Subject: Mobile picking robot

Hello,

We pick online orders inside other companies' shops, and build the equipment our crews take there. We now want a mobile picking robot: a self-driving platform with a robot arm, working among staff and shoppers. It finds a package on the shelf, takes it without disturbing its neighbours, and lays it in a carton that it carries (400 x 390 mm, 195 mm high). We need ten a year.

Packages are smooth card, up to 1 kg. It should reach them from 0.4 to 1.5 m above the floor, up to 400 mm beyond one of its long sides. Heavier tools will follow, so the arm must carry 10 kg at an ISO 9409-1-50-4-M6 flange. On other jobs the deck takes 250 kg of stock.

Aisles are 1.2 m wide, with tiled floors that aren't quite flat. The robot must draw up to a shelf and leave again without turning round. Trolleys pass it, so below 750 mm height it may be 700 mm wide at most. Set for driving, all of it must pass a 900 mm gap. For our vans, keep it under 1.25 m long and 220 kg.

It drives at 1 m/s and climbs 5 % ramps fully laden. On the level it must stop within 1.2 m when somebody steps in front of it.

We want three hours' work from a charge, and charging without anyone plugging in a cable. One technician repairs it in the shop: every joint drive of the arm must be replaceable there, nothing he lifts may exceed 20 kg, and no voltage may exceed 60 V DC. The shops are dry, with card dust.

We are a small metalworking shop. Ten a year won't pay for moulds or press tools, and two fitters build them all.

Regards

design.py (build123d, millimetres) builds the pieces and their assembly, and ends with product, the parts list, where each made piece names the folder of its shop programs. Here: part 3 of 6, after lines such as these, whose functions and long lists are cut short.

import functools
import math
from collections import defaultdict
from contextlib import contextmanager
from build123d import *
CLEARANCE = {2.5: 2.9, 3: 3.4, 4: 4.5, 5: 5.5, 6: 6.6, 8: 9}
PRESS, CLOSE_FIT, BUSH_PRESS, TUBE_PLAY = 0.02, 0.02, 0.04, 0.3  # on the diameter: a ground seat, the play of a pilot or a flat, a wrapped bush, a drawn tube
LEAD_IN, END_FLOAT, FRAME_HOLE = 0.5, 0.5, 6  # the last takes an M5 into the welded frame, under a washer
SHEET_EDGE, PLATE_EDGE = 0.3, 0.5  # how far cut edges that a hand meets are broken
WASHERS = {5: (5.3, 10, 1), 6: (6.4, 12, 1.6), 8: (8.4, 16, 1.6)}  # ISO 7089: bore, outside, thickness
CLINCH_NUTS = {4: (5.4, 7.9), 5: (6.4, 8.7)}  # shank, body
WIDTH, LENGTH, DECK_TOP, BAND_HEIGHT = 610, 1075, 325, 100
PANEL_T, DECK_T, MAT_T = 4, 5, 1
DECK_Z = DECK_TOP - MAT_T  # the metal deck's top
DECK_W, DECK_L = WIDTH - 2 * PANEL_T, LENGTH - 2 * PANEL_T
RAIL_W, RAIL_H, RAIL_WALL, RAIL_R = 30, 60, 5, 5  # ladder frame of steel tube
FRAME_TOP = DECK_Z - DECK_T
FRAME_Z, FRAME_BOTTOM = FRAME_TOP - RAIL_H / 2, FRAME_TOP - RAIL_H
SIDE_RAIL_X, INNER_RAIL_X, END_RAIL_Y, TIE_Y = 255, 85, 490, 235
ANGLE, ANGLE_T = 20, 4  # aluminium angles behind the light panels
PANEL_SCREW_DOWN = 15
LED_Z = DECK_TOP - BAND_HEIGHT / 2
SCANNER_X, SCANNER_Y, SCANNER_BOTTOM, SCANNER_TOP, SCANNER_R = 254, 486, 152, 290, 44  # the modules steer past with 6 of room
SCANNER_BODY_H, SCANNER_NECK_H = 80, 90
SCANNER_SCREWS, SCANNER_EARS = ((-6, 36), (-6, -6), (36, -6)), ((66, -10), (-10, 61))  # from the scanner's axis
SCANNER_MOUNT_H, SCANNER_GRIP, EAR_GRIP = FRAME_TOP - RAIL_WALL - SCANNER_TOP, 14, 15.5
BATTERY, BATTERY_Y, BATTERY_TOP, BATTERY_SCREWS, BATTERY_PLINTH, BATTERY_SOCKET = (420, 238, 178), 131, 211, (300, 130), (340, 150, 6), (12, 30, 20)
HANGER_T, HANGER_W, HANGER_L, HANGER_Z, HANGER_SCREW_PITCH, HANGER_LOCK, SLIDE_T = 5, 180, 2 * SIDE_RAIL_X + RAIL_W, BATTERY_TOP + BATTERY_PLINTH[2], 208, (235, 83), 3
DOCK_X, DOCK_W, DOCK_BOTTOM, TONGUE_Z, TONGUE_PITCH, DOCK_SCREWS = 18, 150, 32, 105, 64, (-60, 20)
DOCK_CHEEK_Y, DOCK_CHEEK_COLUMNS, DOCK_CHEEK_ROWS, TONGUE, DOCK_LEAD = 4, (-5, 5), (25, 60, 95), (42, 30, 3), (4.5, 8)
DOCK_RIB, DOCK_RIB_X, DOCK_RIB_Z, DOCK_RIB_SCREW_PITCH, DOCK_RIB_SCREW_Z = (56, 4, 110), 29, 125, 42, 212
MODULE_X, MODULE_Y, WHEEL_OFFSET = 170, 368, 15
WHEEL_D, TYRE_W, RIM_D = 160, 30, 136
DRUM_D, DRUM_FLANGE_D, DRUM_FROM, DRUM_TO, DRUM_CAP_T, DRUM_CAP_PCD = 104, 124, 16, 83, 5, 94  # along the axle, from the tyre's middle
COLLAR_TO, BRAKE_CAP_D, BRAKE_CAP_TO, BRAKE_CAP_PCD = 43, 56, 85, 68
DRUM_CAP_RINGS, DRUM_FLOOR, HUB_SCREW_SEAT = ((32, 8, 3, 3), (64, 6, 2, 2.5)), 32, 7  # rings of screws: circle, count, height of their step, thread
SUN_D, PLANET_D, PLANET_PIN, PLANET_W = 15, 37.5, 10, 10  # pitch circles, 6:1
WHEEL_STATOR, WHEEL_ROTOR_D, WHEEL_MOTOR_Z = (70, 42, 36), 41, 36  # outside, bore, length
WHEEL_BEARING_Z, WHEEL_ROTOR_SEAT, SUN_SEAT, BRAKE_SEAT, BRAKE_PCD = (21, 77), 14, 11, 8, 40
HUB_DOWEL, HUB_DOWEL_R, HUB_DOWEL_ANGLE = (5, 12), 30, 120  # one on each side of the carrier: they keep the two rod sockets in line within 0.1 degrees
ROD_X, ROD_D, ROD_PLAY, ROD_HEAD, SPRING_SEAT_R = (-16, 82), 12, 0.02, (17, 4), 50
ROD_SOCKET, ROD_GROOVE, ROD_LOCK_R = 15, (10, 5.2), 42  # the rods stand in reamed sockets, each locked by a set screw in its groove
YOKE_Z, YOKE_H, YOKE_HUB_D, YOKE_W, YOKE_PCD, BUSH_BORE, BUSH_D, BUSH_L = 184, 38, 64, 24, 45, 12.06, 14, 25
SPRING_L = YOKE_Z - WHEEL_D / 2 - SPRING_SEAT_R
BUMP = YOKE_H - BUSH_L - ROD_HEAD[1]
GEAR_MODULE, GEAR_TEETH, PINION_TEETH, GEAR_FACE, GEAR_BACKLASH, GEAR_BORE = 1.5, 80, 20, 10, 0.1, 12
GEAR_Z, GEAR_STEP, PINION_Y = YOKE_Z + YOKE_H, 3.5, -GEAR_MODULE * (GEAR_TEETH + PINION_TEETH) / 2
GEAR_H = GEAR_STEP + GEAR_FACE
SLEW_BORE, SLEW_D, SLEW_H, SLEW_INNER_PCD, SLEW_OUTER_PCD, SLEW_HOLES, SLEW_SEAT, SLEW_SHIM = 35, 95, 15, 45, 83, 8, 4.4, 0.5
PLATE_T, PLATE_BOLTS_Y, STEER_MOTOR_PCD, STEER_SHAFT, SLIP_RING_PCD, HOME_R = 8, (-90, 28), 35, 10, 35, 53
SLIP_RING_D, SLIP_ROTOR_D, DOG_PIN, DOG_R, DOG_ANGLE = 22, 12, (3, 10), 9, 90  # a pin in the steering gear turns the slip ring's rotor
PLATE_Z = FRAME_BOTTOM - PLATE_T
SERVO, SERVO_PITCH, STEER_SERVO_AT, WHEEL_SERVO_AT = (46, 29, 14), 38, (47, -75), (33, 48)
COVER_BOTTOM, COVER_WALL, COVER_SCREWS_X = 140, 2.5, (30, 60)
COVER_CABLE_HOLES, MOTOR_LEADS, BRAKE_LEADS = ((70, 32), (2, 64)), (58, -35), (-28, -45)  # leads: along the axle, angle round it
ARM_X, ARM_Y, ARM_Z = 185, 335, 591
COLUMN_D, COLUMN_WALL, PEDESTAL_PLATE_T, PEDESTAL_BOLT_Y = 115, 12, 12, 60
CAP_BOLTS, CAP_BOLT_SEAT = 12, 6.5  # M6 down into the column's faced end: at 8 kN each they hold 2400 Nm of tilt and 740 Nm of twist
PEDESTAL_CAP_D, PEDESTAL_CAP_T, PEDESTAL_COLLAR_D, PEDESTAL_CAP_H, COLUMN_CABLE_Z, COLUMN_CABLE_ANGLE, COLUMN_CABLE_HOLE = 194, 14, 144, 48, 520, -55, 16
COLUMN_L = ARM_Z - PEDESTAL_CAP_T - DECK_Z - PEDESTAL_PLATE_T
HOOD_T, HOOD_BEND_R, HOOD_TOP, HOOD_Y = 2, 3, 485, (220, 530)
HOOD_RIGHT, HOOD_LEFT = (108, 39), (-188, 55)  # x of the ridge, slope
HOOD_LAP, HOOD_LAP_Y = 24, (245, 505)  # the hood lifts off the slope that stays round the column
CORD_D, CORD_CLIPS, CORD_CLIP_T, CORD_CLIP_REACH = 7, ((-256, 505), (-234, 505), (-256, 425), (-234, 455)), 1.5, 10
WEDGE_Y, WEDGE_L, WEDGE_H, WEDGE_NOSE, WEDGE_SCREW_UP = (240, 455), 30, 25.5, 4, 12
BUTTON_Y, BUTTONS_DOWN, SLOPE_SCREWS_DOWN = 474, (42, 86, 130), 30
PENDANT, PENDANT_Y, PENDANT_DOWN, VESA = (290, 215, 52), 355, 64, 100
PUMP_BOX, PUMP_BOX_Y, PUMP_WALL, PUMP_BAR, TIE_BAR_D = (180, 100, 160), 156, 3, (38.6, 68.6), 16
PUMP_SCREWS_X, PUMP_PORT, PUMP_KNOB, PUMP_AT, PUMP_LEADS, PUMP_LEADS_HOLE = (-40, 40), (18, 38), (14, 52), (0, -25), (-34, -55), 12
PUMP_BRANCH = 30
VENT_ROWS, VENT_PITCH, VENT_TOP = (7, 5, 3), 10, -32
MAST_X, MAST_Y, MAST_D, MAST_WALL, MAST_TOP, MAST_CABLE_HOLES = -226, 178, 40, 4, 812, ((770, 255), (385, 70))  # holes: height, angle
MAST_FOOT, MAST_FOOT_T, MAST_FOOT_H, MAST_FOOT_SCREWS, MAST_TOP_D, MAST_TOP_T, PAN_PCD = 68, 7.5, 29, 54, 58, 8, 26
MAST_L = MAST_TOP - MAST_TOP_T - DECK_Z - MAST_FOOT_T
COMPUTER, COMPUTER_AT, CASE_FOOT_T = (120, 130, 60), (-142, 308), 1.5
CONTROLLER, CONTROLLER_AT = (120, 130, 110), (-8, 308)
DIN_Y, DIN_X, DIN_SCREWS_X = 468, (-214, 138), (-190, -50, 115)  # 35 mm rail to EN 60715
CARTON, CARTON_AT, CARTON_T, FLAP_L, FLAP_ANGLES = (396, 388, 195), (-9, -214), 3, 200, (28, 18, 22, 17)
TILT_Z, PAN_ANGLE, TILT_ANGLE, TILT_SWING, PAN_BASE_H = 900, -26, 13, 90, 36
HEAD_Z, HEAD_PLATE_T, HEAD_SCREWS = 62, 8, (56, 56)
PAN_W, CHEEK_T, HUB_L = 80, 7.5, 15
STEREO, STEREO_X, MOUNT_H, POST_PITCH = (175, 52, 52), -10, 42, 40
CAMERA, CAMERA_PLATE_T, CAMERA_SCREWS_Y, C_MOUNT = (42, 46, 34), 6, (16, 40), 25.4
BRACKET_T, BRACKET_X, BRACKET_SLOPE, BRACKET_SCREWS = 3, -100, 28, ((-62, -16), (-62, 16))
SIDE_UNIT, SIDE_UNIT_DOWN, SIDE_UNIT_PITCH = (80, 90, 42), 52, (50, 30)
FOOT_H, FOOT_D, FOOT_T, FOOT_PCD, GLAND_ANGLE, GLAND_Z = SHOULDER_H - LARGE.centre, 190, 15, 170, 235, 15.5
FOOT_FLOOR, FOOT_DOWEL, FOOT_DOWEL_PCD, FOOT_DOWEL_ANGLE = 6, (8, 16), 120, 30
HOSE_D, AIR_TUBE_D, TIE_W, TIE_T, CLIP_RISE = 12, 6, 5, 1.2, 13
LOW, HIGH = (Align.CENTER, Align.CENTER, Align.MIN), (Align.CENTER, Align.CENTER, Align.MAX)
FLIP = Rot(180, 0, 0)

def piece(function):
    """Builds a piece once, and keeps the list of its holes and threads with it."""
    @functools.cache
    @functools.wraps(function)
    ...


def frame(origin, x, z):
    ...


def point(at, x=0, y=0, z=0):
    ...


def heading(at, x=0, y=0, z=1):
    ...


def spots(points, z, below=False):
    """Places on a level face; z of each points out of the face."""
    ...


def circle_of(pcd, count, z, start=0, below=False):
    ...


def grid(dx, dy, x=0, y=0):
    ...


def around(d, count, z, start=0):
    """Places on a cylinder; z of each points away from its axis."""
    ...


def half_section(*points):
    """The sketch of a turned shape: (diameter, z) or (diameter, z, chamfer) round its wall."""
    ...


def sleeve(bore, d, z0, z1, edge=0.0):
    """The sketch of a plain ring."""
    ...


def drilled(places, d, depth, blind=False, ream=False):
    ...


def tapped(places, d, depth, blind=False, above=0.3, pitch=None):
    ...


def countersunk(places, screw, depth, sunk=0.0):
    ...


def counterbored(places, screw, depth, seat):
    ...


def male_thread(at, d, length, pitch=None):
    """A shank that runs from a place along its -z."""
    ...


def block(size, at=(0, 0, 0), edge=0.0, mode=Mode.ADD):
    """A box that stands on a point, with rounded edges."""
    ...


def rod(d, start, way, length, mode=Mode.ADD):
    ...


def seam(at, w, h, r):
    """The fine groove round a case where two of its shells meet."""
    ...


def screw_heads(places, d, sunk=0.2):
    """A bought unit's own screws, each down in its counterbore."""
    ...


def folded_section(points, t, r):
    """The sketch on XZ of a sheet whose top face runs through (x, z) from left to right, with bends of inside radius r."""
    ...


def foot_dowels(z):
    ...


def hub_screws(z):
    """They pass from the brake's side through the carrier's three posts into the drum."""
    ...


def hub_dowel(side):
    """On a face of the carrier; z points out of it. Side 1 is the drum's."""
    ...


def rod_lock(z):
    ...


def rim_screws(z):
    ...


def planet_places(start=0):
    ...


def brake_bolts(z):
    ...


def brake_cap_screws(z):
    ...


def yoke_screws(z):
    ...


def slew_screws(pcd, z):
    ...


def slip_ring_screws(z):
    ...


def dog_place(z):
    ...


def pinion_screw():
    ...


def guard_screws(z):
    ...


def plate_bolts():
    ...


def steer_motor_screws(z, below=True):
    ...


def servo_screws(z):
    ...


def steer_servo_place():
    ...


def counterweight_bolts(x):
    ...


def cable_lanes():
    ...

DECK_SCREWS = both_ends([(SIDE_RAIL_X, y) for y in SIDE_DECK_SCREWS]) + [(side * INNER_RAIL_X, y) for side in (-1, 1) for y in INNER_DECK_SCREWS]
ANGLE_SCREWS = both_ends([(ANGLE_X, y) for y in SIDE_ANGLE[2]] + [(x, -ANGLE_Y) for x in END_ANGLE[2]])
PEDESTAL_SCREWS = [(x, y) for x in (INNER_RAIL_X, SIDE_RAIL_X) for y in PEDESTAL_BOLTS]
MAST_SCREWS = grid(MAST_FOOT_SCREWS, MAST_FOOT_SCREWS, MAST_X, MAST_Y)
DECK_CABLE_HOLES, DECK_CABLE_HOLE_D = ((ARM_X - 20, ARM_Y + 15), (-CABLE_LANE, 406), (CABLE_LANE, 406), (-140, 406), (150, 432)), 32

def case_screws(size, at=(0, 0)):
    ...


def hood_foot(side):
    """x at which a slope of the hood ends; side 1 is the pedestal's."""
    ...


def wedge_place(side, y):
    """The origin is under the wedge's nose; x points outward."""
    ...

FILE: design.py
def wedge_run(side):
    return (WEDGE_H - WEDGE_NOSE) / math.tan(math.radians((HOOD_RIGHT if side > 0 else HOOD_LEFT)[1]))


def wedge_screws(side):
    """The screw into the deck, and the one that takes the hood."""
    slope = (HOOD_RIGHT if side > 0 else HOOD_LEFT)[1]
    return Pos(-wedge_run(side) - 9, 7, WEDGE_H), Pos(0, -6, WEDGE_NOSE) * Rot(0, slope, 0) * Pos(-WEDGE_SCREW_UP, 0, 0)


@piece
def make_deck():
    wedges = [point(wedge_place(side, y) * wedge_screws(side)[0]) for side in (1, -1) for y in WEDGE_Y]
    with BuildPart() as deck:
        with BuildSketch():
            Rectangle(DECK_W, DECK_L)
            with Locations(*DECK_CABLE_HOLES):
                Circle(DECK_CABLE_HOLE_D / 2, mode=Mode.SUBTRACT)
        extrude(amount=DECK_T)
        countersunk(spots(DECK_SCREWS, DECK_T), 5, DECK_T)
        tapped(spots(ANGLE_SCREWS + list(CORD_CLIPS), DECK_T), 4, DECK_T)
        drilled(spots(PEDESTAL_SCREWS, DECK_T), CLEARANCE[8], DECK_T)
        drilled(spots([(x, PUMP_BOX_Y) for x in PUMP_SCREWS_X], DECK_T), CLEARANCE[5], DECK_T)
        tapped(spots(MAST_SCREWS + case_screws(COMPUTER, COMPUTER_AT) + case_screws(CONTROLLER, CONTROLLER_AT) + [(x, DIN_Y) for x in DIN_SCREWS_X] + [(p.X, p.Y) for p in wedges], DECK_T), 4, DECK_T)
    return deck.part


@piece
def make_deck_mat():
    with BuildPart() as mat:
        with BuildSketch():
            with Locations((0, -DECK_L / 2)):
                Rectangle(DECK_W, DECK_L / 2 + HOOD_Y[0] - 2, align=(Align.CENTER, Align.MIN))
            with Locations((0, PUMP_BOX_Y + 20)):
                Rectangle(PUMP_BOX[0] + 2 * PUMP_WALL + 2, PUMP_BOX[1] + 42, mode=Mode.SUBTRACT)
            with Locations((MAST_X, MAST_Y + 20)):
                Rectangle(MAST_FOOT + 2, MAST_FOOT + 42, mode=Mode.SUBTRACT)
        extrude(amount=MAT_T)
    return mat.part


PANEL_ON_ANGLE = frame((0, 0, DECK_TOP - FRAME_TOP), (0, 1, 0), (1, 0, 0))


def panel_screws(run, z):
    return spots([(x, -PANEL_SCREW_DOWN) for x in run[3]], z)


@piece
def make_panel_angle(run):
    """The origin is the deck's lower edge; x points outward."""
    start, end, screws, _ = run
    with BuildPart() as angle:
        with BuildSketch(Plane.XZ.offset(-start)):
            Polygon((0, 0), (-ANGLE, 0), (-ANGLE, -ANGLE_T), (-ANGLE_T, -ANGLE_T), (-ANGLE_T, -ANGLE), (0, -ANGLE), align=None)
        extrude(amount=end - start, dir=(0, 1, 0))
        drilled(spots([(-ANGLE / 2 - 2, y) for y in screws], 0), CLEARANCE[4], ANGLE_T)
        for at in panel_screws(run, 0):
            tapped([PANEL_ON_ANGLE * at], 4, ANGLE_T)
    return angle.part


@piece
def make_light_panel(length, run):
    """Lies flat: x along the deck's edge, y up, the origin at its top."""
    with BuildPart() as panel:
        with BuildSketch():
            Rectangle(length, BAND_HEIGHT, align=(Align.CENTER, Align.MAX))
        extrude(amount=PANEL_T)
        for at in panel_screws(run, PANEL_T):
            drilled([at], CLEARANCE[4], PANEL_T)
    return panel.part


@piece
def make_led_strip(length):
    with BuildPart() as strip:
        block((length, 10, 1))
        with BuildSketch(Plane.XY.offset(1)):
            with GridLocations(33, 1, length // 33, 1):
                Rectangle(5, 5)
        extrude(amount=1.6)
    return strip.part


@piece
def make_scanner_body():
    """Hangs upside down; the front looks along the diagonal -x, -y."""
    with BuildPart() as body:
        with BuildSketch(Plane.XY.offset(-SCANNER_BODY_H)):
            Circle(SCANNER_R)
            with Locations(Rot(0, 0, 45) * Pos(20, 0)):
                RectangleRounded(40, 2 * SCANNER_R, 6)
        extrude(amount=SCANNER_BODY_H)
        revolve(half_section((0, -SCANNER_NECK_H), (76, -SCANNER_NECK_H, 4), (76, -SCANNER_BODY_H), (0, -SCANNER_BODY_H)), Axis.Z)
        for z, d in ((-28, 12), (-48, 4), (-58, 4)):  # its display and its lamps
            drilled(around(2 * SCANNER_R, 1, z, 225), d, 1)
        tapped(spots(SCANNER_SCREWS, 0), 4, 9, blind=True)
    return body.part


@piece
def make_scanner_window():
    bottom = SCANNER_BOTTOM - SCANNER_TOP
    with BuildPart() as window:
        revolve(half_section((0, bottom), (2 * SCANNER_R, bottom, 3), (2 * SCANNER_R, bottom + 9), (2 * SCANNER_R - 4, bottom + 10), (64, -SCANNER_NECK_H), (0, -SCANNER_NECK_H)), Axis.Z)
    return window.part


@piece
def make_battery(end, rim_at):
    """z = 0 is the top of the case; its socket looks to the left."""
    (w, length, h), rim_y = BATTERY, end * (rim_at - BATTERY[1] / 2)
    with BuildPart() as case:
        block((w - 16, length, h), (0, 0, -h), 12)
        for y in (rim_y - 10.5 * end, rim_y + 1.5 * end):  # the rims of case and lid
            with BuildSketch(Plane.XZ.offset(-y)) as rim:
                with Locations((0, -h / 2 - 4)):
                    RectangleRounded(w, h + 2, 18)
            extrude(rim.sketch, amount=4.5, both=True)
        for side in (-1, 1):
            block((12, 22, 50), (side * (w / 2 - 3), rim_y - end, -66), 2)  # the latches
        block(BATTERY_PLINTH)
        block(BATTERY_SOCKET, (8 - w / 2, 0, -BATTERY_SOCKET[2] - 14))
        tapped(spots(grid(*BATTERY_SCREWS), BATTERY_PLINTH[2]), 5, 14, blind=True)
    return case.part


def hanger_outline():
    with BuildSketch() as outline:
        RectangleRounded(HANGER_L, HANGER_W, 8)
        RectangleRounded(260, 100, 20, mode=Mode.SUBTRACT)
        with GridLocations(HANGER_L - 58, 1, 2, 1):
            SlotOverall(110, 28, rotation=90, mode=Mode.SUBTRACT)  # the grips
    return outline.sketch


@piece
def make_battery_hanger():
    outline = hanger_outline()
    with BuildPart() as hanger:
        extrude(outline, amount=HANGER_T)
        chamfer(hanger.edges().filter_by(Plane.XY), PLATE_EDGE)
        countersunk(spots(grid(*BATTERY_SCREWS), HANGER_T), 5, HANGER_T)
        tapped(spots([(HANGER_LOCK[0], side * HANGER_LOCK[1]) for side in (-1, 1)], HANGER_T), 4, HANGER_T)
    return hanger.part


def battery_rail_corners():
    """(y, z) of the Z section, from the pack's middle plane and the frame's underside."""
    ledge, web, foot, low = BATTERY_PLINTH[1] / 2 + 2, HANGER_W / 2 + 0.5, HANGER_SCREW_PITCH / 2 + 10, HANGER_Z - FRAME_BOTTOM
    return [(ledge, low), (ledge, low - SLIDE_T), (web + SLIDE_T, low - SLIDE_T), (web + SLIDE_T, -SLIDE_T), (foot, -SLIDE_T), (foot, 0), (web, 0), (web, low)]


def battery_rail_bolts():
    return spots([(side * SIDE_RAIL_X, HANGER_SCREW_PITCH / 2) for side in (-1, 1)], -SLIDE_T, True)


def hanger_locks(points):
    return spots(points, HANGER_Z - FRAME_BOTTOM - SLIDE_T, True)


@piece
def make_battery_rail():
    with BuildPart() as slide:
        with BuildSketch(Plane.YZ):
            Polygon(*battery_rail_corners(), align=None)
        extrude(amount=HANGER_L / 2, both=True)
        drilled(battery_rail_bolts(), FRAME_HOLE, SLIDE_T)
        drilled(hanger_locks([(side * HANGER_LOCK[0], HANGER_LOCK[1]) for side in (-1, 1)]), CLEARANCE[4], SLIDE_T)
    return slide.part


DOCK_Y = RAIL_W / 2 - END_RAIL_Y  # the end rail's inner face


def dock_cheek_screws(side, out=0):
    return [frame((side * (DOCK_W / 2 + out), DOCK_CHEEK_Y + y, DOCK_BOTTOM + z), (0, 1, 0), (side, 0, 0)) for y in DOCK_CHEEK_COLUMNS for z in DOCK_CHEEK_ROWS]


def dock_rib_screws(side):
    return [frame((side * DOCK_RIB_X + k * DOCK_RIB_SCREW_PITCH / 2, 12 - DOCK_RIB[1], DOCK_RIB_SCREW_Z), (1, 0, 0), (0, -1, 0)) for k in (-1, 1)]


def tongue_screws(x, z):
    return spots([(x - 12, 4), (x + 12, 4)], z)


@piece
def make_dock_body():
    """Guides the charger's floating plug onto the tongues; the origin is on the floor under the end rail's inner face."""
    h = FRAME_BOTTOM - 1 - DOCK_BOTTOM
    with BuildPart() as dock:
        block((DOCK_W - 8, 6, h + DOCK_BOTTOM - TONGUE_Z + 16), (0, 15, TONGUE_Z - 16))  # narrower than the posts: the wheel's drum swings past
        block((DOCK_W, 20, 24), (0, 8, FRAME_BOTTOM - 25))
        block((108, 18, RAIL_H + 2), (-20, 9, FRAME_BOTTOM - 8))
        for side in (-1, 1):
            block((16, 22, h), (side * (DOCK_W / 2 - 8), 3, DOCK_BOTTOM))
            block((5, 8, h), (side * (DOCK_W / 2 - 8), -8, DOCK_BOTTOM), mode=Mode.SUBTRACT)
            with BuildSketch(Plane.XY.offset(DOCK_BOTTOM)) as lead:
                Polygon(*[(side * (DOCK_W / 2 - 16 + x), y - 8) for x, y in ((0, 0), (DOCK_LEAD[0], 0), (0, DOCK_LEAD[1]))][::side], align=None)
            extrude(lead.sketch, amount=h - 24, dir=(0, 0, 1), mode=Mode.SUBTRACT)
            block((TONGUE[0] - 4, 22, 16), (side * TONGUE_PITCH / 2, 4, TONGUE_Z - 16), 1)
            block(DOCK_RIB, (side * DOCK_RIB_X, 12 - DOCK_RIB[1] / 2, DOCK_RIB_Z))
            drilled(dock_rib_screws(side), 2.3, DOCK_RIB[1] + 6)
            drilled(dock_cheek_screws(side), 2.3, 9)
            drilled(tongue_screws(side * TONGUE_PITCH / 2, TONGUE_Z), 2.3, 9)
            rod(7, (side * TONGUE_PITCH / 2, 10, TONGUE_Z + 10), (0, 1, 0), 10, Mode.SUBTRACT)
        drilled([frame((x, 18, FRAME_Z), (1, 0, 0), (0, 1, 0)) for x in DOCK_SCREWS], FRAME_HOLE, 18)
    return dock.part


@piece
def make_dock_cheek():
    with BuildPart() as cheek:
        with BuildSketch():
            RectangleRounded(20, FRAME_BOTTOM - DOCK_BOTTOM - 40, 3, align=(Align.CENTER, Align.MIN))
            with Locations([(x, z) for x in DOCK_CHEEK_COLUMNS for z in DOCK_CHEEK_ROWS]):
                Circle(1.7, mode=Mode.SUBTRACT)
        extrude(amount=3)
    return cheek.part


@piece
def make_charging_tongue():
    with BuildPart() as tongue:
        with BuildSketch():
            with Locations((0, 12 - TONGUE[1] / 2 + 3)):
                RectangleRounded(TONGUE[0], TONGUE[1] - 6, 4)
            with Locations([at.position for at in tongue_screws(0, 0)]):
                Circle(1.7, mode=Mode.SUBTRACT)
        extrude(amount=TONGUE[2])
    return tongue.part

# ================================================================ pedestal and hood
@piece
def make_pedestal_plate():
    bolts = [(x - ARM_X, y - ARM_Y) for x, y in PEDESTAL_SCREWS]
    with BuildPart() as plate:
        with BuildSketch():
            with Locations(((INNER_RAIL_X + SIDE_RAIL_X) / 2 - ARM_X, 0)):
                RectangleRounded(SIDE_RAIL_X - INNER_RAIL_X + 32, 2 * PEDESTAL_BOLT_Y + 32, 12)
            Circle(COLUMN_D / 2 - COLUMN_WALL - 2, mode=Mode.SUBTRACT)
        extrude(amount=PEDESTAL_PLATE_T)
        drilled(spots(bolts, PEDESTAL_PLATE_T), CLEARANCE[8], PEDESTAL_PLATE_T)
    return plate.part


def column_screws(d, top):
    return around(d, 4, top - 14, 0)


def cap_bolts(z):
    return circle_of(COLUMN_D - COLUMN_WALL, CAP_BOLTS, z, 180 / CAP_BOLTS)


@piece
def make_pedestal_column():
    with BuildPart() as column:
        revolve(sleeve(COLUMN_D - 2 * COLUMN_WALL, COLUMN_D, 0, COLUMN_L), Axis.Z)
        tapped(column_screws(COLUMN_D, COLUMN_L), 6, COLUMN_WALL + 0.5)
        tapped(cap_bolts(COLUMN_L), 6, 15, blind=True)
        drilled(around(COLUMN_D, 1, COLUMN_CABLE_Z - DECK_Z - PEDESTAL_PLATE_T, COLUMN_CABLE_ANGLE), COLUMN_CABLE_HOLE, COLUMN_WALL + 1)
    return column.part


@piece
def make_pedestal_cap():
    t, h = PEDESTAL_CAP_T, PEDESTAL_CAP_H
    with BuildPart() as cap:
        revolve(half_section((86, 0, LEAD_IN), (PEDESTAL_CAP_D, 0, 1), (PEDESTAL_CAP_D, -t, 1), (PEDESTAL_COLLAR_D, -t), (PEDESTAL_COLLAR_D, 10 - h), (COLUMN_D + 6, -h),
                             (COLUMN_D + TUBE_PLAY, -h, 1), (COLUMN_D + TUBE_PLAY, -t), (86, -t)), Axis.Z)
        counterbored(cap_bolts(0), 6, t, CAP_BOLT_SEAT)
        tapped(circle_of(FOOT_PCD, 4, 0), 8, t)
        drilled(foot_dowels(0), FOOT_DOWEL[0], FOOT_DOWEL[1] - FOOT_FLOOR + 0.8, blind=True, ream=True)
        countersunk(column_screws(PEDESTAL_COLLAR_D, -t), 6, (PEDESTAL_COLLAR_D - COLUMN_D) / 2 + 0.5, 0.3)
    return cap.part


def hood_line():
    return [(hood_foot(-1), DECK_TOP + 2), (HOOD_LEFT[0], HOOD_TOP), (HOOD_RIGHT[0], HOOD_TOP)]


def slope_line():
    """The slope round the column; its flange lies under the hood's edge."""
    (ridge, slope), z = HOOD_RIGHT, HOOD_TOP - HOOD_T
    return [(ridge - HOOD_LAP, z), (ridge + HOOD_T / math.tan(math.radians(slope)), z), (hood_foot(1), DECK_TOP + 2)]


def lap_screws(z, below=False):
    return spots([(HOOD_RIGHT[0] - HOOD_LAP / 2 - 2, y) for y in HOOD_LAP_Y], z, below)


def on_slope(side, down, y):
    """A place on the outside of the hood, so far down from its ridge; z points out."""
    ridge, slope = HOOD_RIGHT if side > 0 else HOOD_LEFT
    return Pos(ridge, y, HOOD_TOP) * Rot(0, side * slope, 0) * Pos(side * down, 0, 0)


def pendant_place():
    return on_slope(-1, PENDANT_DOWN, PENDANT_Y) * Rot(0, 0, -90)


def hood_screws(side):
    return [wedge_place(side, y) * wedge_screws(side)[1] * Pos(0, 0, HOOD_T) for y in WEDGE_Y]


def slope_screws(z):
    """They take the clips of the leads under the slope; the clips are left out"""
    return [on_slope(1, SLOPE_SCREWS_DOWN, y) * spots([(0, 0)], z, z < 0)[0] for y in WEDGE_Y]


def sheet_rim(sheet, line):
    """The cut edges round a sheet of the hood: all but those where a bend begins."""
    at_end = lambda p: any(math.dist((p.X, p.Z), end) < 2 * HOOD_T for end in (line[0], line[-1]))
    front, along, rear = sheet.edges().group_by(Axis.Y)
    return [*front, *rear, *(e for e in along if at_end(e.center()))]


BUTTON_THREADS = (22, 22, 16)


@piece
def make_hood():
    section = folded_section(hood_line(), HOOD_T, HOOD_BEND_R)
    with BuildPart() as hood:
        extrude(Pos(0, HOOD_Y[0]) * section, amount=HOOD_Y[1] - HOOD_Y[0], dir=(0, 1, 0))
        chamfer(sheet_rim(hood, hood_line()), SHEET_EDGE)
        drilled(hood_screws(-1) + lap_screws(HOOD_TOP) + [pendant_place() * at for at in pendant_screws(0)], CLEARANCE[4], HOOD_T)
    return hood.part


@piece
def make_hood_slope():
    section, slope = folded_section(slope_line(), HOOD_T, HOOD_BEND_R), math.radians(HOOD_RIGHT[1])
    with BuildPart() as hood:
        extrude(Pos(0, HOOD_Y[0]) * section, amount=HOOD_Y[1] - HOOD_Y[0], dir=(0, 1, 0))
        chamfer(sheet_rim(hood, slope_line()), SHEET_EDGE)
        with BuildSketch(on_slope(1, (ARM_X - HOOD_RIGHT[0]) / math.cos(slope) + HOOD_T * math.tan(slope) / 2, ARM_Y)) as opening:
            Ellipse((COLUMN_D / 2 + 2) / math.cos(slope), COLUMN_D / 2 + 1.5)
        extrude(opening.sketch, amount=-HOOD_T, mode=Mode.SUBTRACT)
        for down, d in zip(BUTTONS_DOWN, BUTTON_THREADS):
            drilled([on_slope(1, down, BUTTON_Y)], d + 0.3, HOOD_T)
        drilled(hood_screws(1), CLEARANCE[4], HOOD_T)
        drilled(lap_screws(HOOD_TOP - HOOD_T) + slope_screws(0), CLINCH_NUTS[4][0], HOOD_T)
    return hood.part


def wedge_corners(side):
    run = wedge_run(side)
    return (0, 0), (0, WEDGE_NOSE), (-run, WEDGE_H), (-run - 18, WEDGE_H), (-run - 18, 0)


@piece
def make_hood_wedge(side):
    down, out = wedge_screws(side)
    with BuildPart() as wedge:
        with BuildSketch(Plane.XZ):
            Polygon(*wedge_corners(side), align=None)
        extrude(amount=WEDGE_L / 2, both=True)
        drilled([down], CLEARANCE[4], WEDGE_H)
        tapped([out], 4, 9, blind=True)
    return wedge.part


@piece
def make_stop_button():
    with BuildPart() as button:
        male_thread(Location(), 22, 38)
        revolve(half_section((0, 0), (30, 0), (30, 8, 1), (20, 8), (20, 16), (32, 16), (32, 26), (0, 26)), Axis.Z)
        fillet(button.edges().group_by(Axis.Z)[-1], 6)
    return button.part


@piece
def make_key_switch():
    with BuildPart() as switch:
        male_thread(Location(), 22, 38)
        revolve(half_section((0, 0), (30, 0), (30, 6, 1.5), (23, 6), (23, 16, 1.5), (0, 16)), Axis.Z)
        block((2, 9, 6), (0, 0, 11), mode=Mode.SUBTRACT)
    return switch.part


@piece
def make_start_button():
    with BuildPart() as button:
        male_thread(Location(), 16, 30)
        block((20, 20, 6))
        block((15, 15, 9), edge=1)
    return button.part


PENDANT_STOP = Pos(PENDANT[0] / 2 - 23, 12, PENDANT[2])


def pendant_screws(z, below=False):
    return spots(grid(VESA, VESA, 0, -8), z, below)


@piece
def make_pendant_case():
    """x along its long side, y toward its top, z out of its screen."""
    w, h, t = PENDANT
    with BuildPart() as case:
        with BuildSketch():
            RectangleRounded(w, h, 12)
        extrude(amount=t)
        fillet(case.edges().group_by(Axis.Z)[0], 9)
        chamfer(case.edges().group_by(Axis.Z)[-1], 2)
        block((w - 56, h - 28, 2), (-16, 0, t - 2), mode=Mode.SUBTRACT)
        block((w - 90, 50, 14), (0, h / 2 - 20, -1), 6, Mode.SUBTRACT)  # the grip
        seam(Plane.XY.offset(t - 18), w, h, 11.6)
        screw_heads(spots([(x, side * (h / 2 - 11)) for x in (-120, 120) for side in (-1, 1)] + [(side * 40, 11 - h / 2) for side in (-1, 1)], 0, True), 7, 5)
        screw_heads(spots([(x, h / 2 - 11) for x in (-55, 0, 55)], 13, True), 7, 5)
        screw_heads([frame((w / 2, y, 16), (0, 1, 0), (1, 0, 0)) for y in (-75, -25)], 6)
        tapped(pendant_screws(0, True), 4, 9, blind=True)
        tapped([PENDANT_STOP], 16, 20, blind=True)
    return case.part


@piece
def make_pendant_screen():
    with BuildPart() as screen:
        block((PENDANT[0] - 56, PENDANT[1] - 28, 1.5), (-16, 0, PENDANT[2] - 2))
    return screen.part


@piece
def make_pendant_stop():
    with BuildPart() as button:
        male_thread(Location(), 16, 18)
        revolve(half_section((0, 0), (22, 0), (22, 12), (32, 12), (32, 22), (0, 22)), Axis.Z)
        fillet(button.edges().group_by(Axis.Z)[-1], 6)
    return button.part


# ================================================================ electrics under the hood
# The hood is open at its ends. Every unit is in a case of its own with finger-safe terminals (IP20), and nothing rises over 60 V
@piece
def make_electronics_case(size):
    with BuildPart() as case:
        block((size[0], size[1] + 24, CASE_FOOT_T))
        block(size)
        with BuildSketch(Plane.XY.offset(size[2])):
            with GridLocations(10, 1, 11, 1):
                Rectangle(5, size[1])
        extrude(amount=-8, mode=Mode.SUBTRACT)
        drilled(spots(case_screws(size), CASE_FOOT_T), CLEARANCE[4], CASE_FOOT_T)
    return case.part


@piece
def make_din_rail():
    half = [(13.5, 0), (13.5, 6.5), (17.5, 6.5), (17.5, 7.5), (12.5, 7.5), (12.5, 1)]
    with BuildPart() as hat:
        with BuildSketch(Plane.YZ.offset(DIN_X[0])):
            Polygon(*half, *[(-y, z) for y, z in half[::-1]], align=None)
        extrude(amount=DIN_X[1] - DIN_X[0])
        drilled(spots([(x, 0) for x in DIN_SCREWS_X], 1), CLEARANCE[4], 1)
    return hat.part


@piece
def make_switchgear(width, height):
    with BuildPart() as unit:
        block((width - 1, 90, height - 22), (0, 0, 4))
        block((width - 1, 46, height - 4), (0, 0, 4))
        block((width, 35, 1), (0, 0, 6.5), mode=Mode.SUBTRACT)
        block((width, 33.8, 3), (0, 0, 4), mode=Mode.SUBTRACT)
    return unit.part


# ================================================================ pump box
@piece
def make_pump_case():
    length, w, h = PUMP_BOX
    with BuildPart() as case:
        with BuildSketch(Plane.YZ):
            RectangleRounded(w, h, PUMP_WALL + 1)
            RectangleRounded(w - 2 * PUMP_WALL, h - 2 * PUMP_WALL, 1, mode=Mode.SUBTRACT)
        extrude(amount=length / 2, both=True)
        drilled(spots([(x, 0) for x in PUMP_SCREWS_X], -h / 2, True), CLINCH_NUTS[5][0], PUMP_WALL)
    return case.part


PUMP_BARS = grid(2 * PUMP_BAR[0], 2 * PUMP_BAR[1])


def pump_screws(z):
    return spots(grid(50, 0, *PUMP_AT)[::2], z)


@piece
def make_pump_end_plate(vented):
    """Seen from outside, y up."""
    with BuildPart() as plate:
        with BuildSketch():
            RectangleRounded(PUMP_BOX[1], PUMP_BOX[2], PUMP_WALL + 1)
            if vented:
                with Locations([(VENT_PITCH * (k - (n - 1) / 2), VENT_TOP - VENT_PITCH * row) for row, n in enumerate(VENT_ROWS) for k in range(n)]):
                    Circle(2, mode=Mode.SUBTRACT)
        extrude(amount=PUMP_WALL)
        drilled(spots(PUMP_BARS, PUMP_WALL) + ([] if vented else pump_screws(PUMP_WALL)), CLEARANCE[4], PUMP_WALL)
        drilled(spots([PUMP_KNOB if vented else (-PUMP_PORT[0], PUMP_PORT[1])], PUMP_WALL), 16.3, PUMP_WALL)
        if not vented:
            drilled(spots([PUMP_LEADS], PUMP_WALL), PUMP_LEADS_HOLE, PUMP_WALL)
    return plate.part


@piece
def make_pump_tie_bar():
    with BuildPart() as bar:
        Cylinder(TIE_BAR_D / 2, PUMP_BOX[0], align=LOW)
        tapped([Pos(0, 0, PUMP_BOX[0]), FLIP], 4, 11, blind=True)
    return bar.part


@piece
def make_vacuum_pump():
    with BuildPart() as pump:
        block((64, 64, 60), (*PUMP_AT, -60), 4)
        rod(50, (*PUMP_AT, -60), (0, 0, -1), 75)
        block((54, 16, 46), (PUMP_AT[0], PUMP_AT[1] + 38, -55), 2)
        tapped(pump_screws(0), 4, 10, blind=True)
    return pump.part


@piece
def make_vacuum_port():
    with BuildPart() as port:
        male_thread(Location(), 16, 70)
        revolve(half_section((0, 0), (22, 0), (22, 12, 1.5), (0, 12)), Axis.Z)
        rod(HOSE_D + 0.1, (0, 0, 2), (0, 0, 1), 10, Mode.SUBTRACT)
        rod(8, (0, 0, -70), (0, 0, 1), 72, Mode.SUBTRACT)
        rod(AIR_TUBE_D + 0.1, (0, 0, -PUMP_BRANCH), (1, 0, 0), 9, Mode.SUBTRACT)  # the branch to the regulator, on the hose's side of the check valve
    return port.part


@piece
def make_vacuum_regulator():
    with BuildPart() as knob:
        male_thread(Location(), 16, 30)
        revolve(half_section((0, 0), (24, 0), (24, 6, 1.5), (0, 6)), Axis.Z)
        rod(AIR_TUBE_D + 0.1, (0, 0, -30), (0, 0, 1), 14, Mode.SUBTRACT)  # its push-in port
    return knob.part


# ================================================================ mast and head
def mast_screws(d, z):
    """They hold the tube in the middle of its socket while the epoxy that fills the play cures."""
    return around(d, 3, z, 0)


def mast_foot_blank():
    t, h = MAST_FOOT_T, MAST_FOOT_H
    return half_section((MAST_D - 8, 0), (1.4 * MAST_FOOT, 0), (1.4 * MAST_FOOT, t), (MAST_D + 12, t), (MAST_D + 12, h, 1), (MAST_D + TUBE_PLAY, h, LEAD_IN), (MAST_D + TUBE_PLAY, t), (MAST_D - 8, t))


def mast_foot_outline():
    with BuildSketch() as outline:
        RectangleRounded(MAST_FOOT, MAST_FOOT, 4)
    return outline.sketch


@piece
def make_mast_foot():
    outline = mast_foot_outline()
    with BuildPart() as foot:
        revolve(mast_foot_blank(), Axis.Z)
        extrude(outline, amount=MAST_FOOT_H, mode=Mode.INTERSECT)
        drilled(spots(grid(MAST_FOOT_SCREWS, MAST_FOOT_SCREWS), 0, True), CLEARANCE[4], MAST_FOOT_T)
        countersunk(mast_screws(MAST_D + 12, MAST_FOOT_T + 11), 4, 6.5, 0.4)
    return foot.part


@piece
def make_mast():
    with BuildPart() as mast:
        revolve(sleeve(MAST_D - 2 * MAST_WALL, MAST_D, 0, MAST_L), Axis.Z)
        tapped(mast_screws(MAST_D, 11) + mast_screws(MAST_D, MAST_L - 9), 4, MAST_WALL + 0.5)
        drilled([around(MAST_D, 1, z - DECK_Z - MAST_FOOT_T, angle)[0] for z, angle in MAST_CABLE_HOLES], 16, MAST_WALL + 3)
    return mast.part


@piece
def make_mast_top():
    """z = 0 is the top of the mast."""
    with BuildPart() as top:
        revolve(half_section((MAST_D + TUBE_PLAY, -18, LEAD_IN), (MAST_D + 9, -18, 1), (MAST_D + 9, 0), (MAST_TOP_D, 0), (MAST_TOP_D, MAST_TOP_T, LEAD_IN), (14, MAST_TOP_T), (14, 0), (MAST_D + TUBE_PLAY, 0)), Axis.Z)
        drilled(pan_screws(0), CLEARANCE[3], MAST_TOP_T)
        countersunk(mast_screws(MAST_D + 9, -9), 4, 5, 0.4)
    return top.part


def pan_screws(z):
    return circle_of(PAN_PCD, 4, z, 45, True)


@piece
def make_pan_base():
    with BuildPart() as base:
        revolve(half_section((0, 0), (MAST_TOP_D, 0), (MAST_TOP_D, PAN_BASE_H - 0.5, 1), (30, PAN_BASE_H - 0.5), (30, PAN_BASE_H + 10), (0, PAN_BASE_H + 10)), Axis.Z)
        tapped(pan_screws(0), 3, 9, blind=True)
    return base.part


@piece
def make_pan_body():
    """The origin is on the tilt axis; y looks ahead."""
    bottom = MAST_TOP + PAN_BASE_H - TILT_Z
    with BuildPart() as body:
        with BuildSketch(Plane.YZ):
            Polygon((-36, bottom), (36, bottom), (36, 28), (26, 38), (-26, 38), (-36, 28), align=None)
        extrude(amount=PAN_W / 2, both=True)
        chamfer(body.edges().filter_by(Axis.Z), 2)
        screw_heads([frame((side * (PAN_W / 2 - 8), 36, bottom + 28), (1, 0, 0), (0, 1, 0)) for side in (-1, 1)], 4.5)
        rod(30.2, (0, 0, bottom), (0, 0, 1), 10.2, Mode.SUBTRACT)
        rod(20.2, (-PAN_W / 2, 0, 0), (1, 0, 0), PAN_W, Mode.SUBTRACT)
    return body.part


@piece
def make_tilt_yoke():
    outer = PAN_W / 2 + 0.5 + CHEEK_T
    with BuildPart() as yoke:
        with BuildSketch(Plane.YZ):
            Circle(31)
            Polygon((-31, 0), (31, 0), (34, HEAD_Z), (-34, HEAD_Z), align=None)
        extrude(amount=outer, both=True)
        block((PAN_W + 1, 100, 100), (0, 0, HEAD_Z - 109), mode=Mode.SUBTRACT)
        rod(20, (-outer, 0, 0), (1, 0, 0), 2 * outer)
        for side, hub in ((1, HUB_L), (-1, 5)):
            revolve(Rot(0, 90 * side, 0) * half_section((0, outer), (56, outer), (56, outer + hub, 2), (0, outer + hub)), Axis.X)
        screw_heads([Rot(0, 90, 0) * at for at in circle_of(45, 12, outer + HUB_L)], 3.8)
        block((1, 70, 0.8), (outer, 0, HEAD_Z - 9.4), mode=Mode.SUBTRACT)  # the seam between cheek and bridge
        tapped(spots(grid(*HEAD_SCREWS), HEAD_Z), 4, 9)
    return yoke.part


@piece
def make_head_plate():
    with BuildPart() as plate:
        with BuildSketch():
            with Locations((-18, 0)):
                RectangleRounded(108, 76, 3)
        extrude(amount=HEAD_PLATE_T)
        countersunk(spots(grid(*HEAD_SCREWS), HEAD_PLATE_T), 4, HEAD_PLATE_T)
        tapped(spots(MOUNT_SCREWS_AT + list(BRACKET_SCREWS), HEAD_PLATE_T), 4, HEAD_PLATE_T)
    return plate.part


MOUNT_SCREWS_AT = [(STEREO_X + side * 32, 4) for side in (-1, 1)]
POST_Y, POST, POST_H = -24, (12, 12), MOUNT_H + STEREO[2] + 2
STEREO_SOCKET = frame((STEREO_X - STEREO[0] / 2, 8, MOUNT_H + 32), (0, 1, 0), (-1, 0, 0))


def stereo_screws(y):
    return [frame((x, y, MOUNT_H + STEREO[2] / 2 + z), (1, 0, 0), (0, -1, 0)) for x, z in grid(POST_PITCH, 30, STEREO_X)]


def post_screws(z):
    return spots([(STEREO_X + side * POST_PITCH / 2, POST_Y) for side in (-1, 1)], z)


@piece
def make_camera_mount():
    with BuildPart() as mount:
        block((78, 56, 6), (STEREO_X, -2, 0))
        block((POST_PITCH + POST[0], 50, MOUNT_H), (STEREO_X, -5, 0))
        for at in post_screws(0):
            block((*POST, POST_H), tuple(at.position))
        rod(12, (STEREO_X - 40, -4, 14), (1, 0, 0), 80, Mode.SUBTRACT)
        drilled(spots(MOUNT_SCREWS_AT, 6), CLEARANCE[4], 6)
        drilled(stereo_screws(POST_Y - POST[1] / 2), CLEARANCE[4], POST[1])
        drilled(post_screws(POST_H), 2.3, 9)
    return mount.part


@piece
def make_stereo_camera():
    _, depth, h = STEREO
    back = POST_Y + POST[1] / 2
    with BuildPart() as camera:
        block(STEREO, (STEREO_X, back + depth / 2, MOUNT_H))
        chamfer(camera.edges().filter_by(Axis.X), 4)
        for x in (-50, 0, 50):
            rod(26, (STEREO_X + x, back + depth - 2, MOUNT_H + h / 2), (0, 1, 0), 2, Mode.SUBTRACT)
        tapped(stereo_screws(back), 4, 9, blind=True)
        tapped([STEREO_SOCKET], 12, 9)
    return camera.part


@piece
def make_camera_plug():
    with BuildPart() as plug:
        male_thread(Location(), 12, 8)
        revolve(half_section((0, 0), (20, 0), (20, 12, 1), (17, 12), (17, 32, 3), (0, 32)), Axis.Z)
    return plug.part


def camera_screws(z):
    return spots([(STEREO_X, POST_Y + y) for y in CAMERA_SCREWS_Y], z, True)


@piece
def make_camera_plate():
    with BuildPart() as plate:
        with BuildSketch():
            with Locations((STEREO_X, POST_Y + 22)):
                RectangleRounded(POST_PITCH + POST[0], 58, 2)
        extrude(amount=CAMERA_PLATE_T)
        drilled(post_screws(CAMERA_PLATE_T), CLEARANCE[3], CAMERA_PLATE_T)
        countersunk(camera_screws(0), 3, CAMERA_PLATE_T)
    return plate.part


LENS_AT = frame((STEREO_X, POST_Y + 5 + CAMERA[1], CAMERA[2] / 2 + 4), (1, 0, 0), (0, 1, 0))


@piece
def make_colour_camera():
    with BuildPart() as camera:
        block((CAMERA[0], CAMERA[1], CAMERA[2] + 6), (STEREO_X, POST_Y + 5 + CAMERA[1] / 2, 0), 2)
        for x in (-10, 10):
            rod(13, (STEREO_X + x, POST_Y + 5, 22), (0, -1, 0), 9)
        for y in (7, CAMERA[1] - 9):
            seam(frame((STEREO_X, POST_Y + 5 + y, CAMERA[2] / 2 + 3), (1, 0, 0), (0, 1, 0)), CAMERA[0], CAMERA[2] + 6, 1.6)
        tapped(camera_screws(0), 3, 7, blind=True)
        tapped([LENS_AT], C_MOUNT, 5)
    return camera.part


@piece
def make_lens():
    with BuildPart() as lens:
        male_thread(Location(), C_MOUNT, 4)
        revolve(half_section((0, 0), (34, 0), (34, 8), (48, 8), (48, 18), (45, 18), (45, 21), (50, 21), (50, 32), (47, 32), (47, 35), (56, 37), (56, 50), (50, 50), (38, 42), (0, 45)), Axis.Z)
    return lens.part


def on_bracket(down, y=0):
    return Pos(BRACKET_X, y, BRACKET_T) * Rot(0, -BRACKET_SLOPE, 0) * Pos(-down, 0, 0)


def bracket_line():
    end = point(on_bracket(SIDE_UNIT_DOWN + SIDE_UNIT[0] / 2 - 6))
    return [(end.X, end.Z), (BRACKET_X, BRACKET_T), (BRACKET_SCREWS[0][0] + 9, BRACKET_T)]


def side_unit_screws(z):
    return spots(grid(*SIDE_UNIT_PITCH), z, True)


@piece
def make_side_bracket():
    section = folded_section(bracket_line(), BRACKET_T, BRACKET_T)
    with BuildPart() as bracket:
        extrude(section, amount=25, both=True)
        drilled(spots(BRACKET_SCREWS, BRACKET_T) + [on_bracket(SIDE_UNIT_DOWN) * at * FLIP for at in side_unit_screws(0)], CLEARANCE[4], BRACKET_T)
    return bracket.part


@piece
def make_side_unit():
    with BuildPart() as unit:
        block(SIDE_UNIT, edge=2)
        block((SIDE_UNIT[0] - 20, 2, SIDE_UNIT[2] - 14), (0, SIDE_UNIT[1] / 2, 7), mode=Mode.SUBTRACT)
        seam(Plane.XY.offset(SIDE_UNIT[2] - 5), *SIDE_UNIT[:2], 1.6)
        tapped(side_unit_screws(0), 4, 9, blind=True)
    return unit.part


@piece
def make_carton():
    w, length, h = CARTON
    with BuildPart() as carton:
        block(CARTON)
        block((w - 2 * CARTON_T, length - 2 * CARTON_T, h), (0, 0, 2 * CARTON_T), mode=Mode.SUBTRACT)
        block((3, length - 2 * CARTON_T, CARTON_T), (0, 0, CARTON_T), mode=Mode.SUBTRACT)
        for k, angle in enumerate(FLAP_ANGLES):
            out, across = (w, length) if k % 2 == 0 else (length, w)
            with Locations(Rot(0, 0, 90 * k) * Pos(out / 2 - 0.5, 0, h - 0.5) * Rot(0, -angle, 0)):
                Box(CARTON_T, across - 10, FLAP_L, align=(Align.MAX, Align.CENTER, Align.MAX))
    return carton.part


# ================================================================ where each copy sits, in the order of assembly
places, bodies, joins, order = defaultdict(list), defaultdict(list, frame=[]), [], []
joints, drives, couples, stops, springs = [], [], [], [], []
_steps = [order]
UP, DOWN = Vector(0, 0, 1), Vector(0, 0, -1)


def xyz(v):
    return [round(t, 4) for t in Vector(v)]


def copy_of(name, at, body):
    places[name].append(at)
    bodies[body].append(copy := f"{name}-{len(places[name])}")
    return copy


def step(copies, way=None, travel=0, **how):
    _steps[-1].append({"put": copies, **({"from": xyz(way), "travel": travel} if way else {}), **how})


def put(name, at, body, way=None, travel=0, **how):
    step([copy := copy_of(name, at, body)], way, travel, **how)
    return copy


def put_unit(parts, way, travel):
    """The parts of one bought unit: (name, place, body)."""
    step(copies := [copy_of(*part) for part in parts], way, travel)
    return copies


def fasten(name, at, holes, body, travel=60):
    """Screws, each along its own axis."""
    by_way = defaultdict(list)
    for hole in holes:
        by_way[tuple(xyz(heading(at * hole)))].append(copy_of(name, at * hole, body))
    for way, copies in by_way.items():
        step(copies, Vector(way), travel)
    return [copy for copies in by_way.values() for copy in copies]


def fasten_on_washers(d, length, at, holes, body, travel=60):
    fasten(f"Washer M{d}", at, holes, body, 10)
    fasten(f"Cap screw M{d}x{length}", at, [hole * Pos(0, 0, WASHERS[d][2]) for hole in holes], body, travel)


@contextmanager
def group(name, way=None, travel=0, **how):
    _steps.append([])
    yield
    built = _steps.pop()
    _steps[-1].append({"group": name, "steps": built})
    step(["@" + name], way, travel, **how)


def join(how, copy, *others):
    joins.extend([copy, other, how] for other in others)
    return copy


def line(name, host, at, holes, body):
    """Bushes that keep cables off the edges of their holes."""
    join("glue", host, *fasten(name, at, holes, body, 35))


def hinge(name, on, moves, at, axis, **more):
    joints.append({"name": name, "type": "hinge", "on": on, "moves": moves, "at": xyz(at), "axis": xyz(axis), **more})


def bearing(name, at, fixed, turning, shaft, way):
    inner, outer = put_unit([(f"Bearing {name} inner ring", at, turning), (f"Bearing {name} outer ring", at, fixed)], way, 120)
    join("press", inner, shaft)
    return outer


WORLD = Location()
ENDS = (WORLD, Rot(0, 0, 180))


def lay_frame():
    inner = [put("Inner rail", Pos(-INNER_RAIL_X, 0, FRAME_Z), "frame")]
    ties = [put("Frame tie", Pos(0, y, FRAME_Z) * Rot(0, 0, 90), "frame", UP, 80) for y in (-TIE_Y, TIE_Y)]
    inner.append(put("Inner rail", Pos(INNER_RAIL_X, 0, FRAME_Z), "frame", UP, 80))
    for tie in ties:
        join("weld", tie, *inner)
    ends = [join("weld", put("End rail", end * Pos(0, -END_RAIL_Y, FRAME_Z) * Rot(0, 0, -90), "frame", UP, 80), *inner) for end in ENDS]
    for k, end in enumerate(ENDS):
        ties = [join("weld", put("Frame tie", end * Pos(MODULE_X, y, FRAME_Z) * Rot(0, 0, 90), "frame", UP, 80), inner[1 - k]) for y in (-TIE_Y, TIE_Y)]
        side = join("weld", put("Side rail", end * Pos(SIDE_RAIL_X, 0, FRAME_Z), "frame", UP, 80), ends[k], *ties)
        join("weld", put("Corner gusset", ENDS[1 - k] * Pos(-SCANNER_X, -SCANNER_Y, FRAME_TOP - RAIL_WALL), "frame", UP, 80), side, ends[1 - k])
    for x, y in PEDESTAL_SCREWS:  # welded in their chamfers and dressed flush
        join("weld", put("Frame boss", Pos(x, y, FRAME_TOP), "frame", UP, 40), inner[1] if x == INNER_RAIL_X else "Side rail-1")
    for k, at in enumerate(places["Frame tie"]):
        line("Frame bush", f"Frame tie-{k + 1}", at, cable_lanes(), "frame")
    left = ENDS[1] * Pos(SIDE_RAIL_X, 0, FRAME_Z)
    put("Counterweight", left * Pos(-RAIL_W / 2, 0, 0), "frame", UP, 80)
    fasten("Cap screw M8x45", left, counterweight_bolts(RAIL_W / 2), "frame")


def lay_wheel_drive(name, axle):
    carrier, wheel, rotor = (f"{name} {part}" for part in ("carrier", "wheel", "rotor"))
    out = heading(axle)
    pins = {f"{name} planet {k + 1}": axle * at for k, at in enumerate(planet_places())}
    cage, ring, sun, *planets = put_unit([("Hub carrier", axle, carrier), ("Hub ring gear", axle, wheel), ("Sun gear", axle, rotor), *[("Planet gear", at, body) for body, at in pins.items()]], None, 0)
    join("press", cage, *fasten("Dowel 5x12", axle, [hub_dowel(side) * Pos(0, 0, -HUB_DOWEL[1] / 2) for side in (-1, 1)], carrier, 30))
    drum = put("Motor drum", axle, carrier, out, 60)
    put("Brake collar", axle, carrier, -out, 70)
    fasten("Cap screw M6x65", axle, hub_screws(HUB_SCREW_SEAT - COLLAR_TO), carrier, 90)
    line("Small lead bush", drum, axle, around(DRUM_D, 1, *MOTOR_LEADS), carrier)
    stator = join("glue", put("Wheel stator", axle * Pos(0, 0, WHEEL_MOTOR_Z), carrier, out, 80), drum)
    with group(f"{name} shaft", out, 170):
        shaft = put("Wheel shaft", axle, rotor)
        magnets = join("glue", put("Wheel rotor", axle * Pos(0, 0, WHEEL_MOTOR_Z), rotor, out, 80), shaft)
        outers = [bearing("6801", axle * Pos(0, 0, z), carrier, rotor, shaft, out * side) for z, side in zip(WHEEL_BEARING_Z, (-1, 1))]
    join("press", shaft, sun)
    join("press", drum, outers[0])
    back = axle * Pos(0, 0, -COLLAR_TO)
    _, hub = put_unit([("Wheel brake", back, carrier), ("Brake hub", back, rotor)], -out, 50)
    join("glue", hub, shaft)  # retaining compound keeps it against its shoulder
    fasten("Cap screw M3x25", back, brake_bolts(-19), carrier)
    line("Brake lead bush", put("Brake cap", back, carrier, -out, 60), back, around(BRAKE_CAP_D, 1, *BRAKE_LEADS), carrier)
    fasten("Cap screw M3x10", back, brake_cap_screws(-3), carrier)
    put("Drum cap", axle, carrier, out, 40)
    fasten("Sunk screw M3x12", axle, circle_of(DRUM_CAP_PCD, 6, DRUM_TO + DRUM_CAP_T, 30), carrier)
    for pcd, count, rise, d in DRUM_CAP_RINGS:
        fasten(f"Cap screw M{d}x8", axle, circle_of(pcd, count, DRUM_TO + DRUM_CAP_T + rise - d, 30), carrier)
    with group(f"{name} tread", -out, 120):
        rim = put("Wheel rim", axle, wheel)
        tyre = join("glue", put("Tyre", axle, wheel, out, 60), rim)
    fasten("Cap screw M4x16", axle, rim_screws(-3), wheel)
    hinge(wheel, carrier, wheel, axle.position, -out)
    hinge(rotor, carrier, rotor, axle.position, -out)
    for (body, at), planet in zip(pins.items(), planets):
        hinge(body, carrier, body, at.position, -out)
        couples.append({"follows": body, "drive": wheel, "ratio": SUN_D / PLANET_D + 2, "between": [planet, ring], "unit": True})
    couples.append({"follows": rotor, "drive": f"{name} planet 1", "ratio": -PLANET_D / SUN_D, "between": [sun, planets[0]], "unit": True})
    # The four brakes hold 600 N. With the rated deck load that is 2.3 times the pull of a 6 % ramp, and stops it from 1 m/s in 0.37 m on the level;
    # such a ramp takes 7 Nm a wheel, which the motors give for the minute that it lasts
    drives.append({"joint": wheel, "by": [stator, magnets], "rated": 6, "peak": 18, "speed": 720, "brake": True})
    return [wheel, tyre]

def lay_module(name, x, y):
    fork, carrier, pinion = (f"{name} {part}" for part in ("fork", "carrier", "pinion"))
    floor = Pos(x, y, 0)
    plate = floor * ENDS[y < 0] * Pos(0, 0, PLATE_Z)
    axle, yoke, slew = floor * frame((WHEEL_OFFSET, 0, WHEEL_D / 2), (0, 0, 1), (1, 0, 0)), floor * Pos(0, 0, YOKE_Z), floor * Pos(0, 0, GEAR_Z + GEAR_H)
    with group(name, DOWN, 120):
        wheel = lay_wheel_drive(name, axle)
        for rod_x in ROD_X:
            seat = floor * Pos(rod_x, 0, YOKE_Z - SPRING_L)
            springs.append({"copy": put("Suspension spring", seat, fork, UP, 60), "from": [carrier, xyz(seat.position)], "to": [fork, xyz(point(seat, z=SPRING_L))]})
        with group(f"{name} yoke", UP, 90):
            beam = put("Yoke", yoke, fork)
            join("glue", beam, *[put("Guide bush", yoke * Pos(rod_x, 0, 0), fork, DOWN, 40) for rod_x in ROD_X])
            put("Module cover", yoke, fork, DOWN, 60)
            fasten("Cap screw M4x10", yoke, spots([(x, 0) for x in COVER_SCREWS_X], -COVER_WALL, True), fork, 80)
            put("Servo drive", yoke * Pos(*WHEEL_SERVO_AT), fork, UP, 60)
            fasten("Tapping screw 2.9x9.5", yoke * Pos(*WHEEL_SERVO_AT), servo_screws(3), fork)
        rods = fasten("Guide rod", floor, spots([(rod_x, 0) for rod_x in ROD_X], YOKE_Z - SPRING_L), carrier, 120)
        for rod_x, side in zip(ROD_X, (-1, 1)):
            fasten("Set screw M5x8", axle, rod_lock(rod_x - WHEEL_OFFSET + side * (ROD_GROOVE[0] / 2 + 8)), carrier, 20)
        put("Gear guard", plate, "frame", UP, 40)
        with group(f"{name} gear", UP, 40):
            gear = put("Steering gear", floor * Pos(0, 0, GEAR_Z), fork)
            join("glue", gear, put("Dowel 3x10", slew * dog_place(-0.5 - DOG_PIN[1] / 2), fork, UP, 20))
        fasten("Cap screw M5x20", slew, yoke_screws(-6), fork)
        put_unit([("Slew inner ring", slew, "frame"), ("Slew outer ring", slew, fork)], UP, 40)
        fasten("Cap screw M4x20", slew, slew_screws(SLEW_OUTER_PCD, SLEW_H - SLEW_SEAT), fork)
        put("Slew shim", slew * Pos(0, 0, SLEW_H), "frame", UP, 20)
        with group(f"{name} plate", UP, 60):
            put("Module plate", plate, "frame")
            motor = plate * Pos(0, PINION_Y, PLATE_T) * Rot(0, 0, 90 + 180 / PINION_TEETH)
            case, shaft = put_unit([("Steering motor", plate * Pos(0, PINION_Y, PLATE_T), "frame"), ("Steering motor shaft", motor, pinion)], UP, 60)
            fasten("Cap screw M4x16", plate, steer_motor_screws(0), "frame")
            small = motor * Pos(0, 0, GEAR_Z + GEAR_STEP - FRAME_BOTTOM)
            teeth = put("Steering pinion", small, pinion, DOWN, 50)
            fasten("Set screw M5x8", small, [pinion_screw()], pinion, 20)
            put("Servo drive", plate * steer_servo_place(), "frame", UP, 40)
            fasten("Cap screw M3x10", plate * steer_servo_place(), servo_screws(3), "frame")
        fasten("Sunk screw M4x16", plate, slew_screws(SLEW_INNER_PCD, PLATE_T), "frame")
        fasten("Tapping screw 2.9x16", plate, guard_screws(PLATE_T), "frame")
        top = plate * Pos(0, 0, PLATE_T)
        put_unit([("Slip ring", top, "frame"), ("Slip ring rotor", floor * Pos(0, 0, FRAME_BOTTOM), fork)], UP, 60)
        fasten("Cap screw M3x10", top, slip_ring_screws(3), "frame")
        for part in ("Home sensor", "Thin nut M5x0.5"):
            fasten(part, top, [Pos(HOME_R, 0, 0)], "frame")
    fasten_on_washers(5, 16, plate, spots(plate_bolts(), 0, True), "frame", 20)
    hinge(f"{name} steering", "frame", fork, floor.position, UP)
    hinge(pinion, "frame", pinion, motor.position, UP)
    joints.append({"name": f"{name} suspension", "type": "slide", "on": fork, "moves": carrier, "at": xyz(point(yoke, ROD_X[0])), "axis": xyz(UP), "range": [0, BUMP]})
    stops.extend([{"joint": f"{name} suspension", "at": 0, "between": [rods[0], beam]}, {"joint": f"{name} suspension", "at": BUMP, "between": [rods[0], gear]}])
    couples.append({"follows": pinion, "drive": f"{name} steering", "ratio": -GEAR_TEETH / PINION_TEETH, "between": [teeth, gear]})
    drives.append({"joint": f"{name} steering", "by": [case, shaft], "rated": 12, "peak": 24, "speed": 240})
    return wheel, floor, plate, axle


def lay_underside():
    for end in ENDS:
        scanner = end * Pos(-SCANNER_X, -SCANNER_Y, SCANNER_TOP)
        with group(f"scanner {len(places['Scanner']) + 1}", path=[xyz(DOWN * 60), xyz(heading(end, -120, -120, 0))]):
            put_unit([("Scanner", scanner, "frame"), ("Scanner window", scanner, "frame")], None, 0)
            put("Scanner mount", scanner, "frame", UP, 30)
            fasten("Cap screw M4x20", scanner, spots(SCANNER_SCREWS, SCANNER_GRIP), "frame")
        fasten("Cap screw M4x20", scanner, spots(SCANNER_EARS, SCANNER_MOUNT_H - EAR_GRIP, True), "frame", 110)
    for k, end in enumerate(ENDS):
        side, front = frame((SIDE_RAIL_X + RAIL_W / 2, -48, LED_Z), (0, 1, 0), (1, 0, 0)), frame((32, -END_RAIL_Y - RAIL_W / 2, LED_Z), (1, 0, 0), (0, -1, 0))
        join("glue", put("Side LED strip", end * side, "frame", heading(end * side), 30), f"Side rail-{k + 1}")
        join("glue", put("End LED strip", end * front, "frame", heading(end * front), 30), f"End rail-{k + 1}")
    dock = Pos(DOCK_X, DOCK_Y, 0)
    with group("dock", DOWN, 90):
        put("Dock body", dock, "frame")
        for side in (-1, 1):
            put("Dock cheek", dock * frame((side * DOCK_W / 2, DOCK_CHEEK_Y, DOCK_BOTTOM), (0, side, 0), (side, 0, 0)), "frame", Vector(side, 0, 0), 30)
            fasten("Tapping screw 2.9x9.5", dock, dock_cheek_screws(side, 3) + dock_rib_screws(side), "frame")
            put("Charging tongue", dock * Pos(side * TONGUE_PITCH / 2, 0, TONGUE_Z), "frame", Vector(0, -1, 0), 40)
            fasten("Tapping screw 2.9x9.5", dock, tongue_screws(side * TONGUE_PITCH / 2, TONGUE_Z + TONGUE[2]), "frame", 20)
    fasten_on_washers(5, 25, dock, [frame((x, 18, FRAME_Z), (1, 0, 0), (0, 1, 0)) for x in DOCK_SCREWS], "frame", 40)
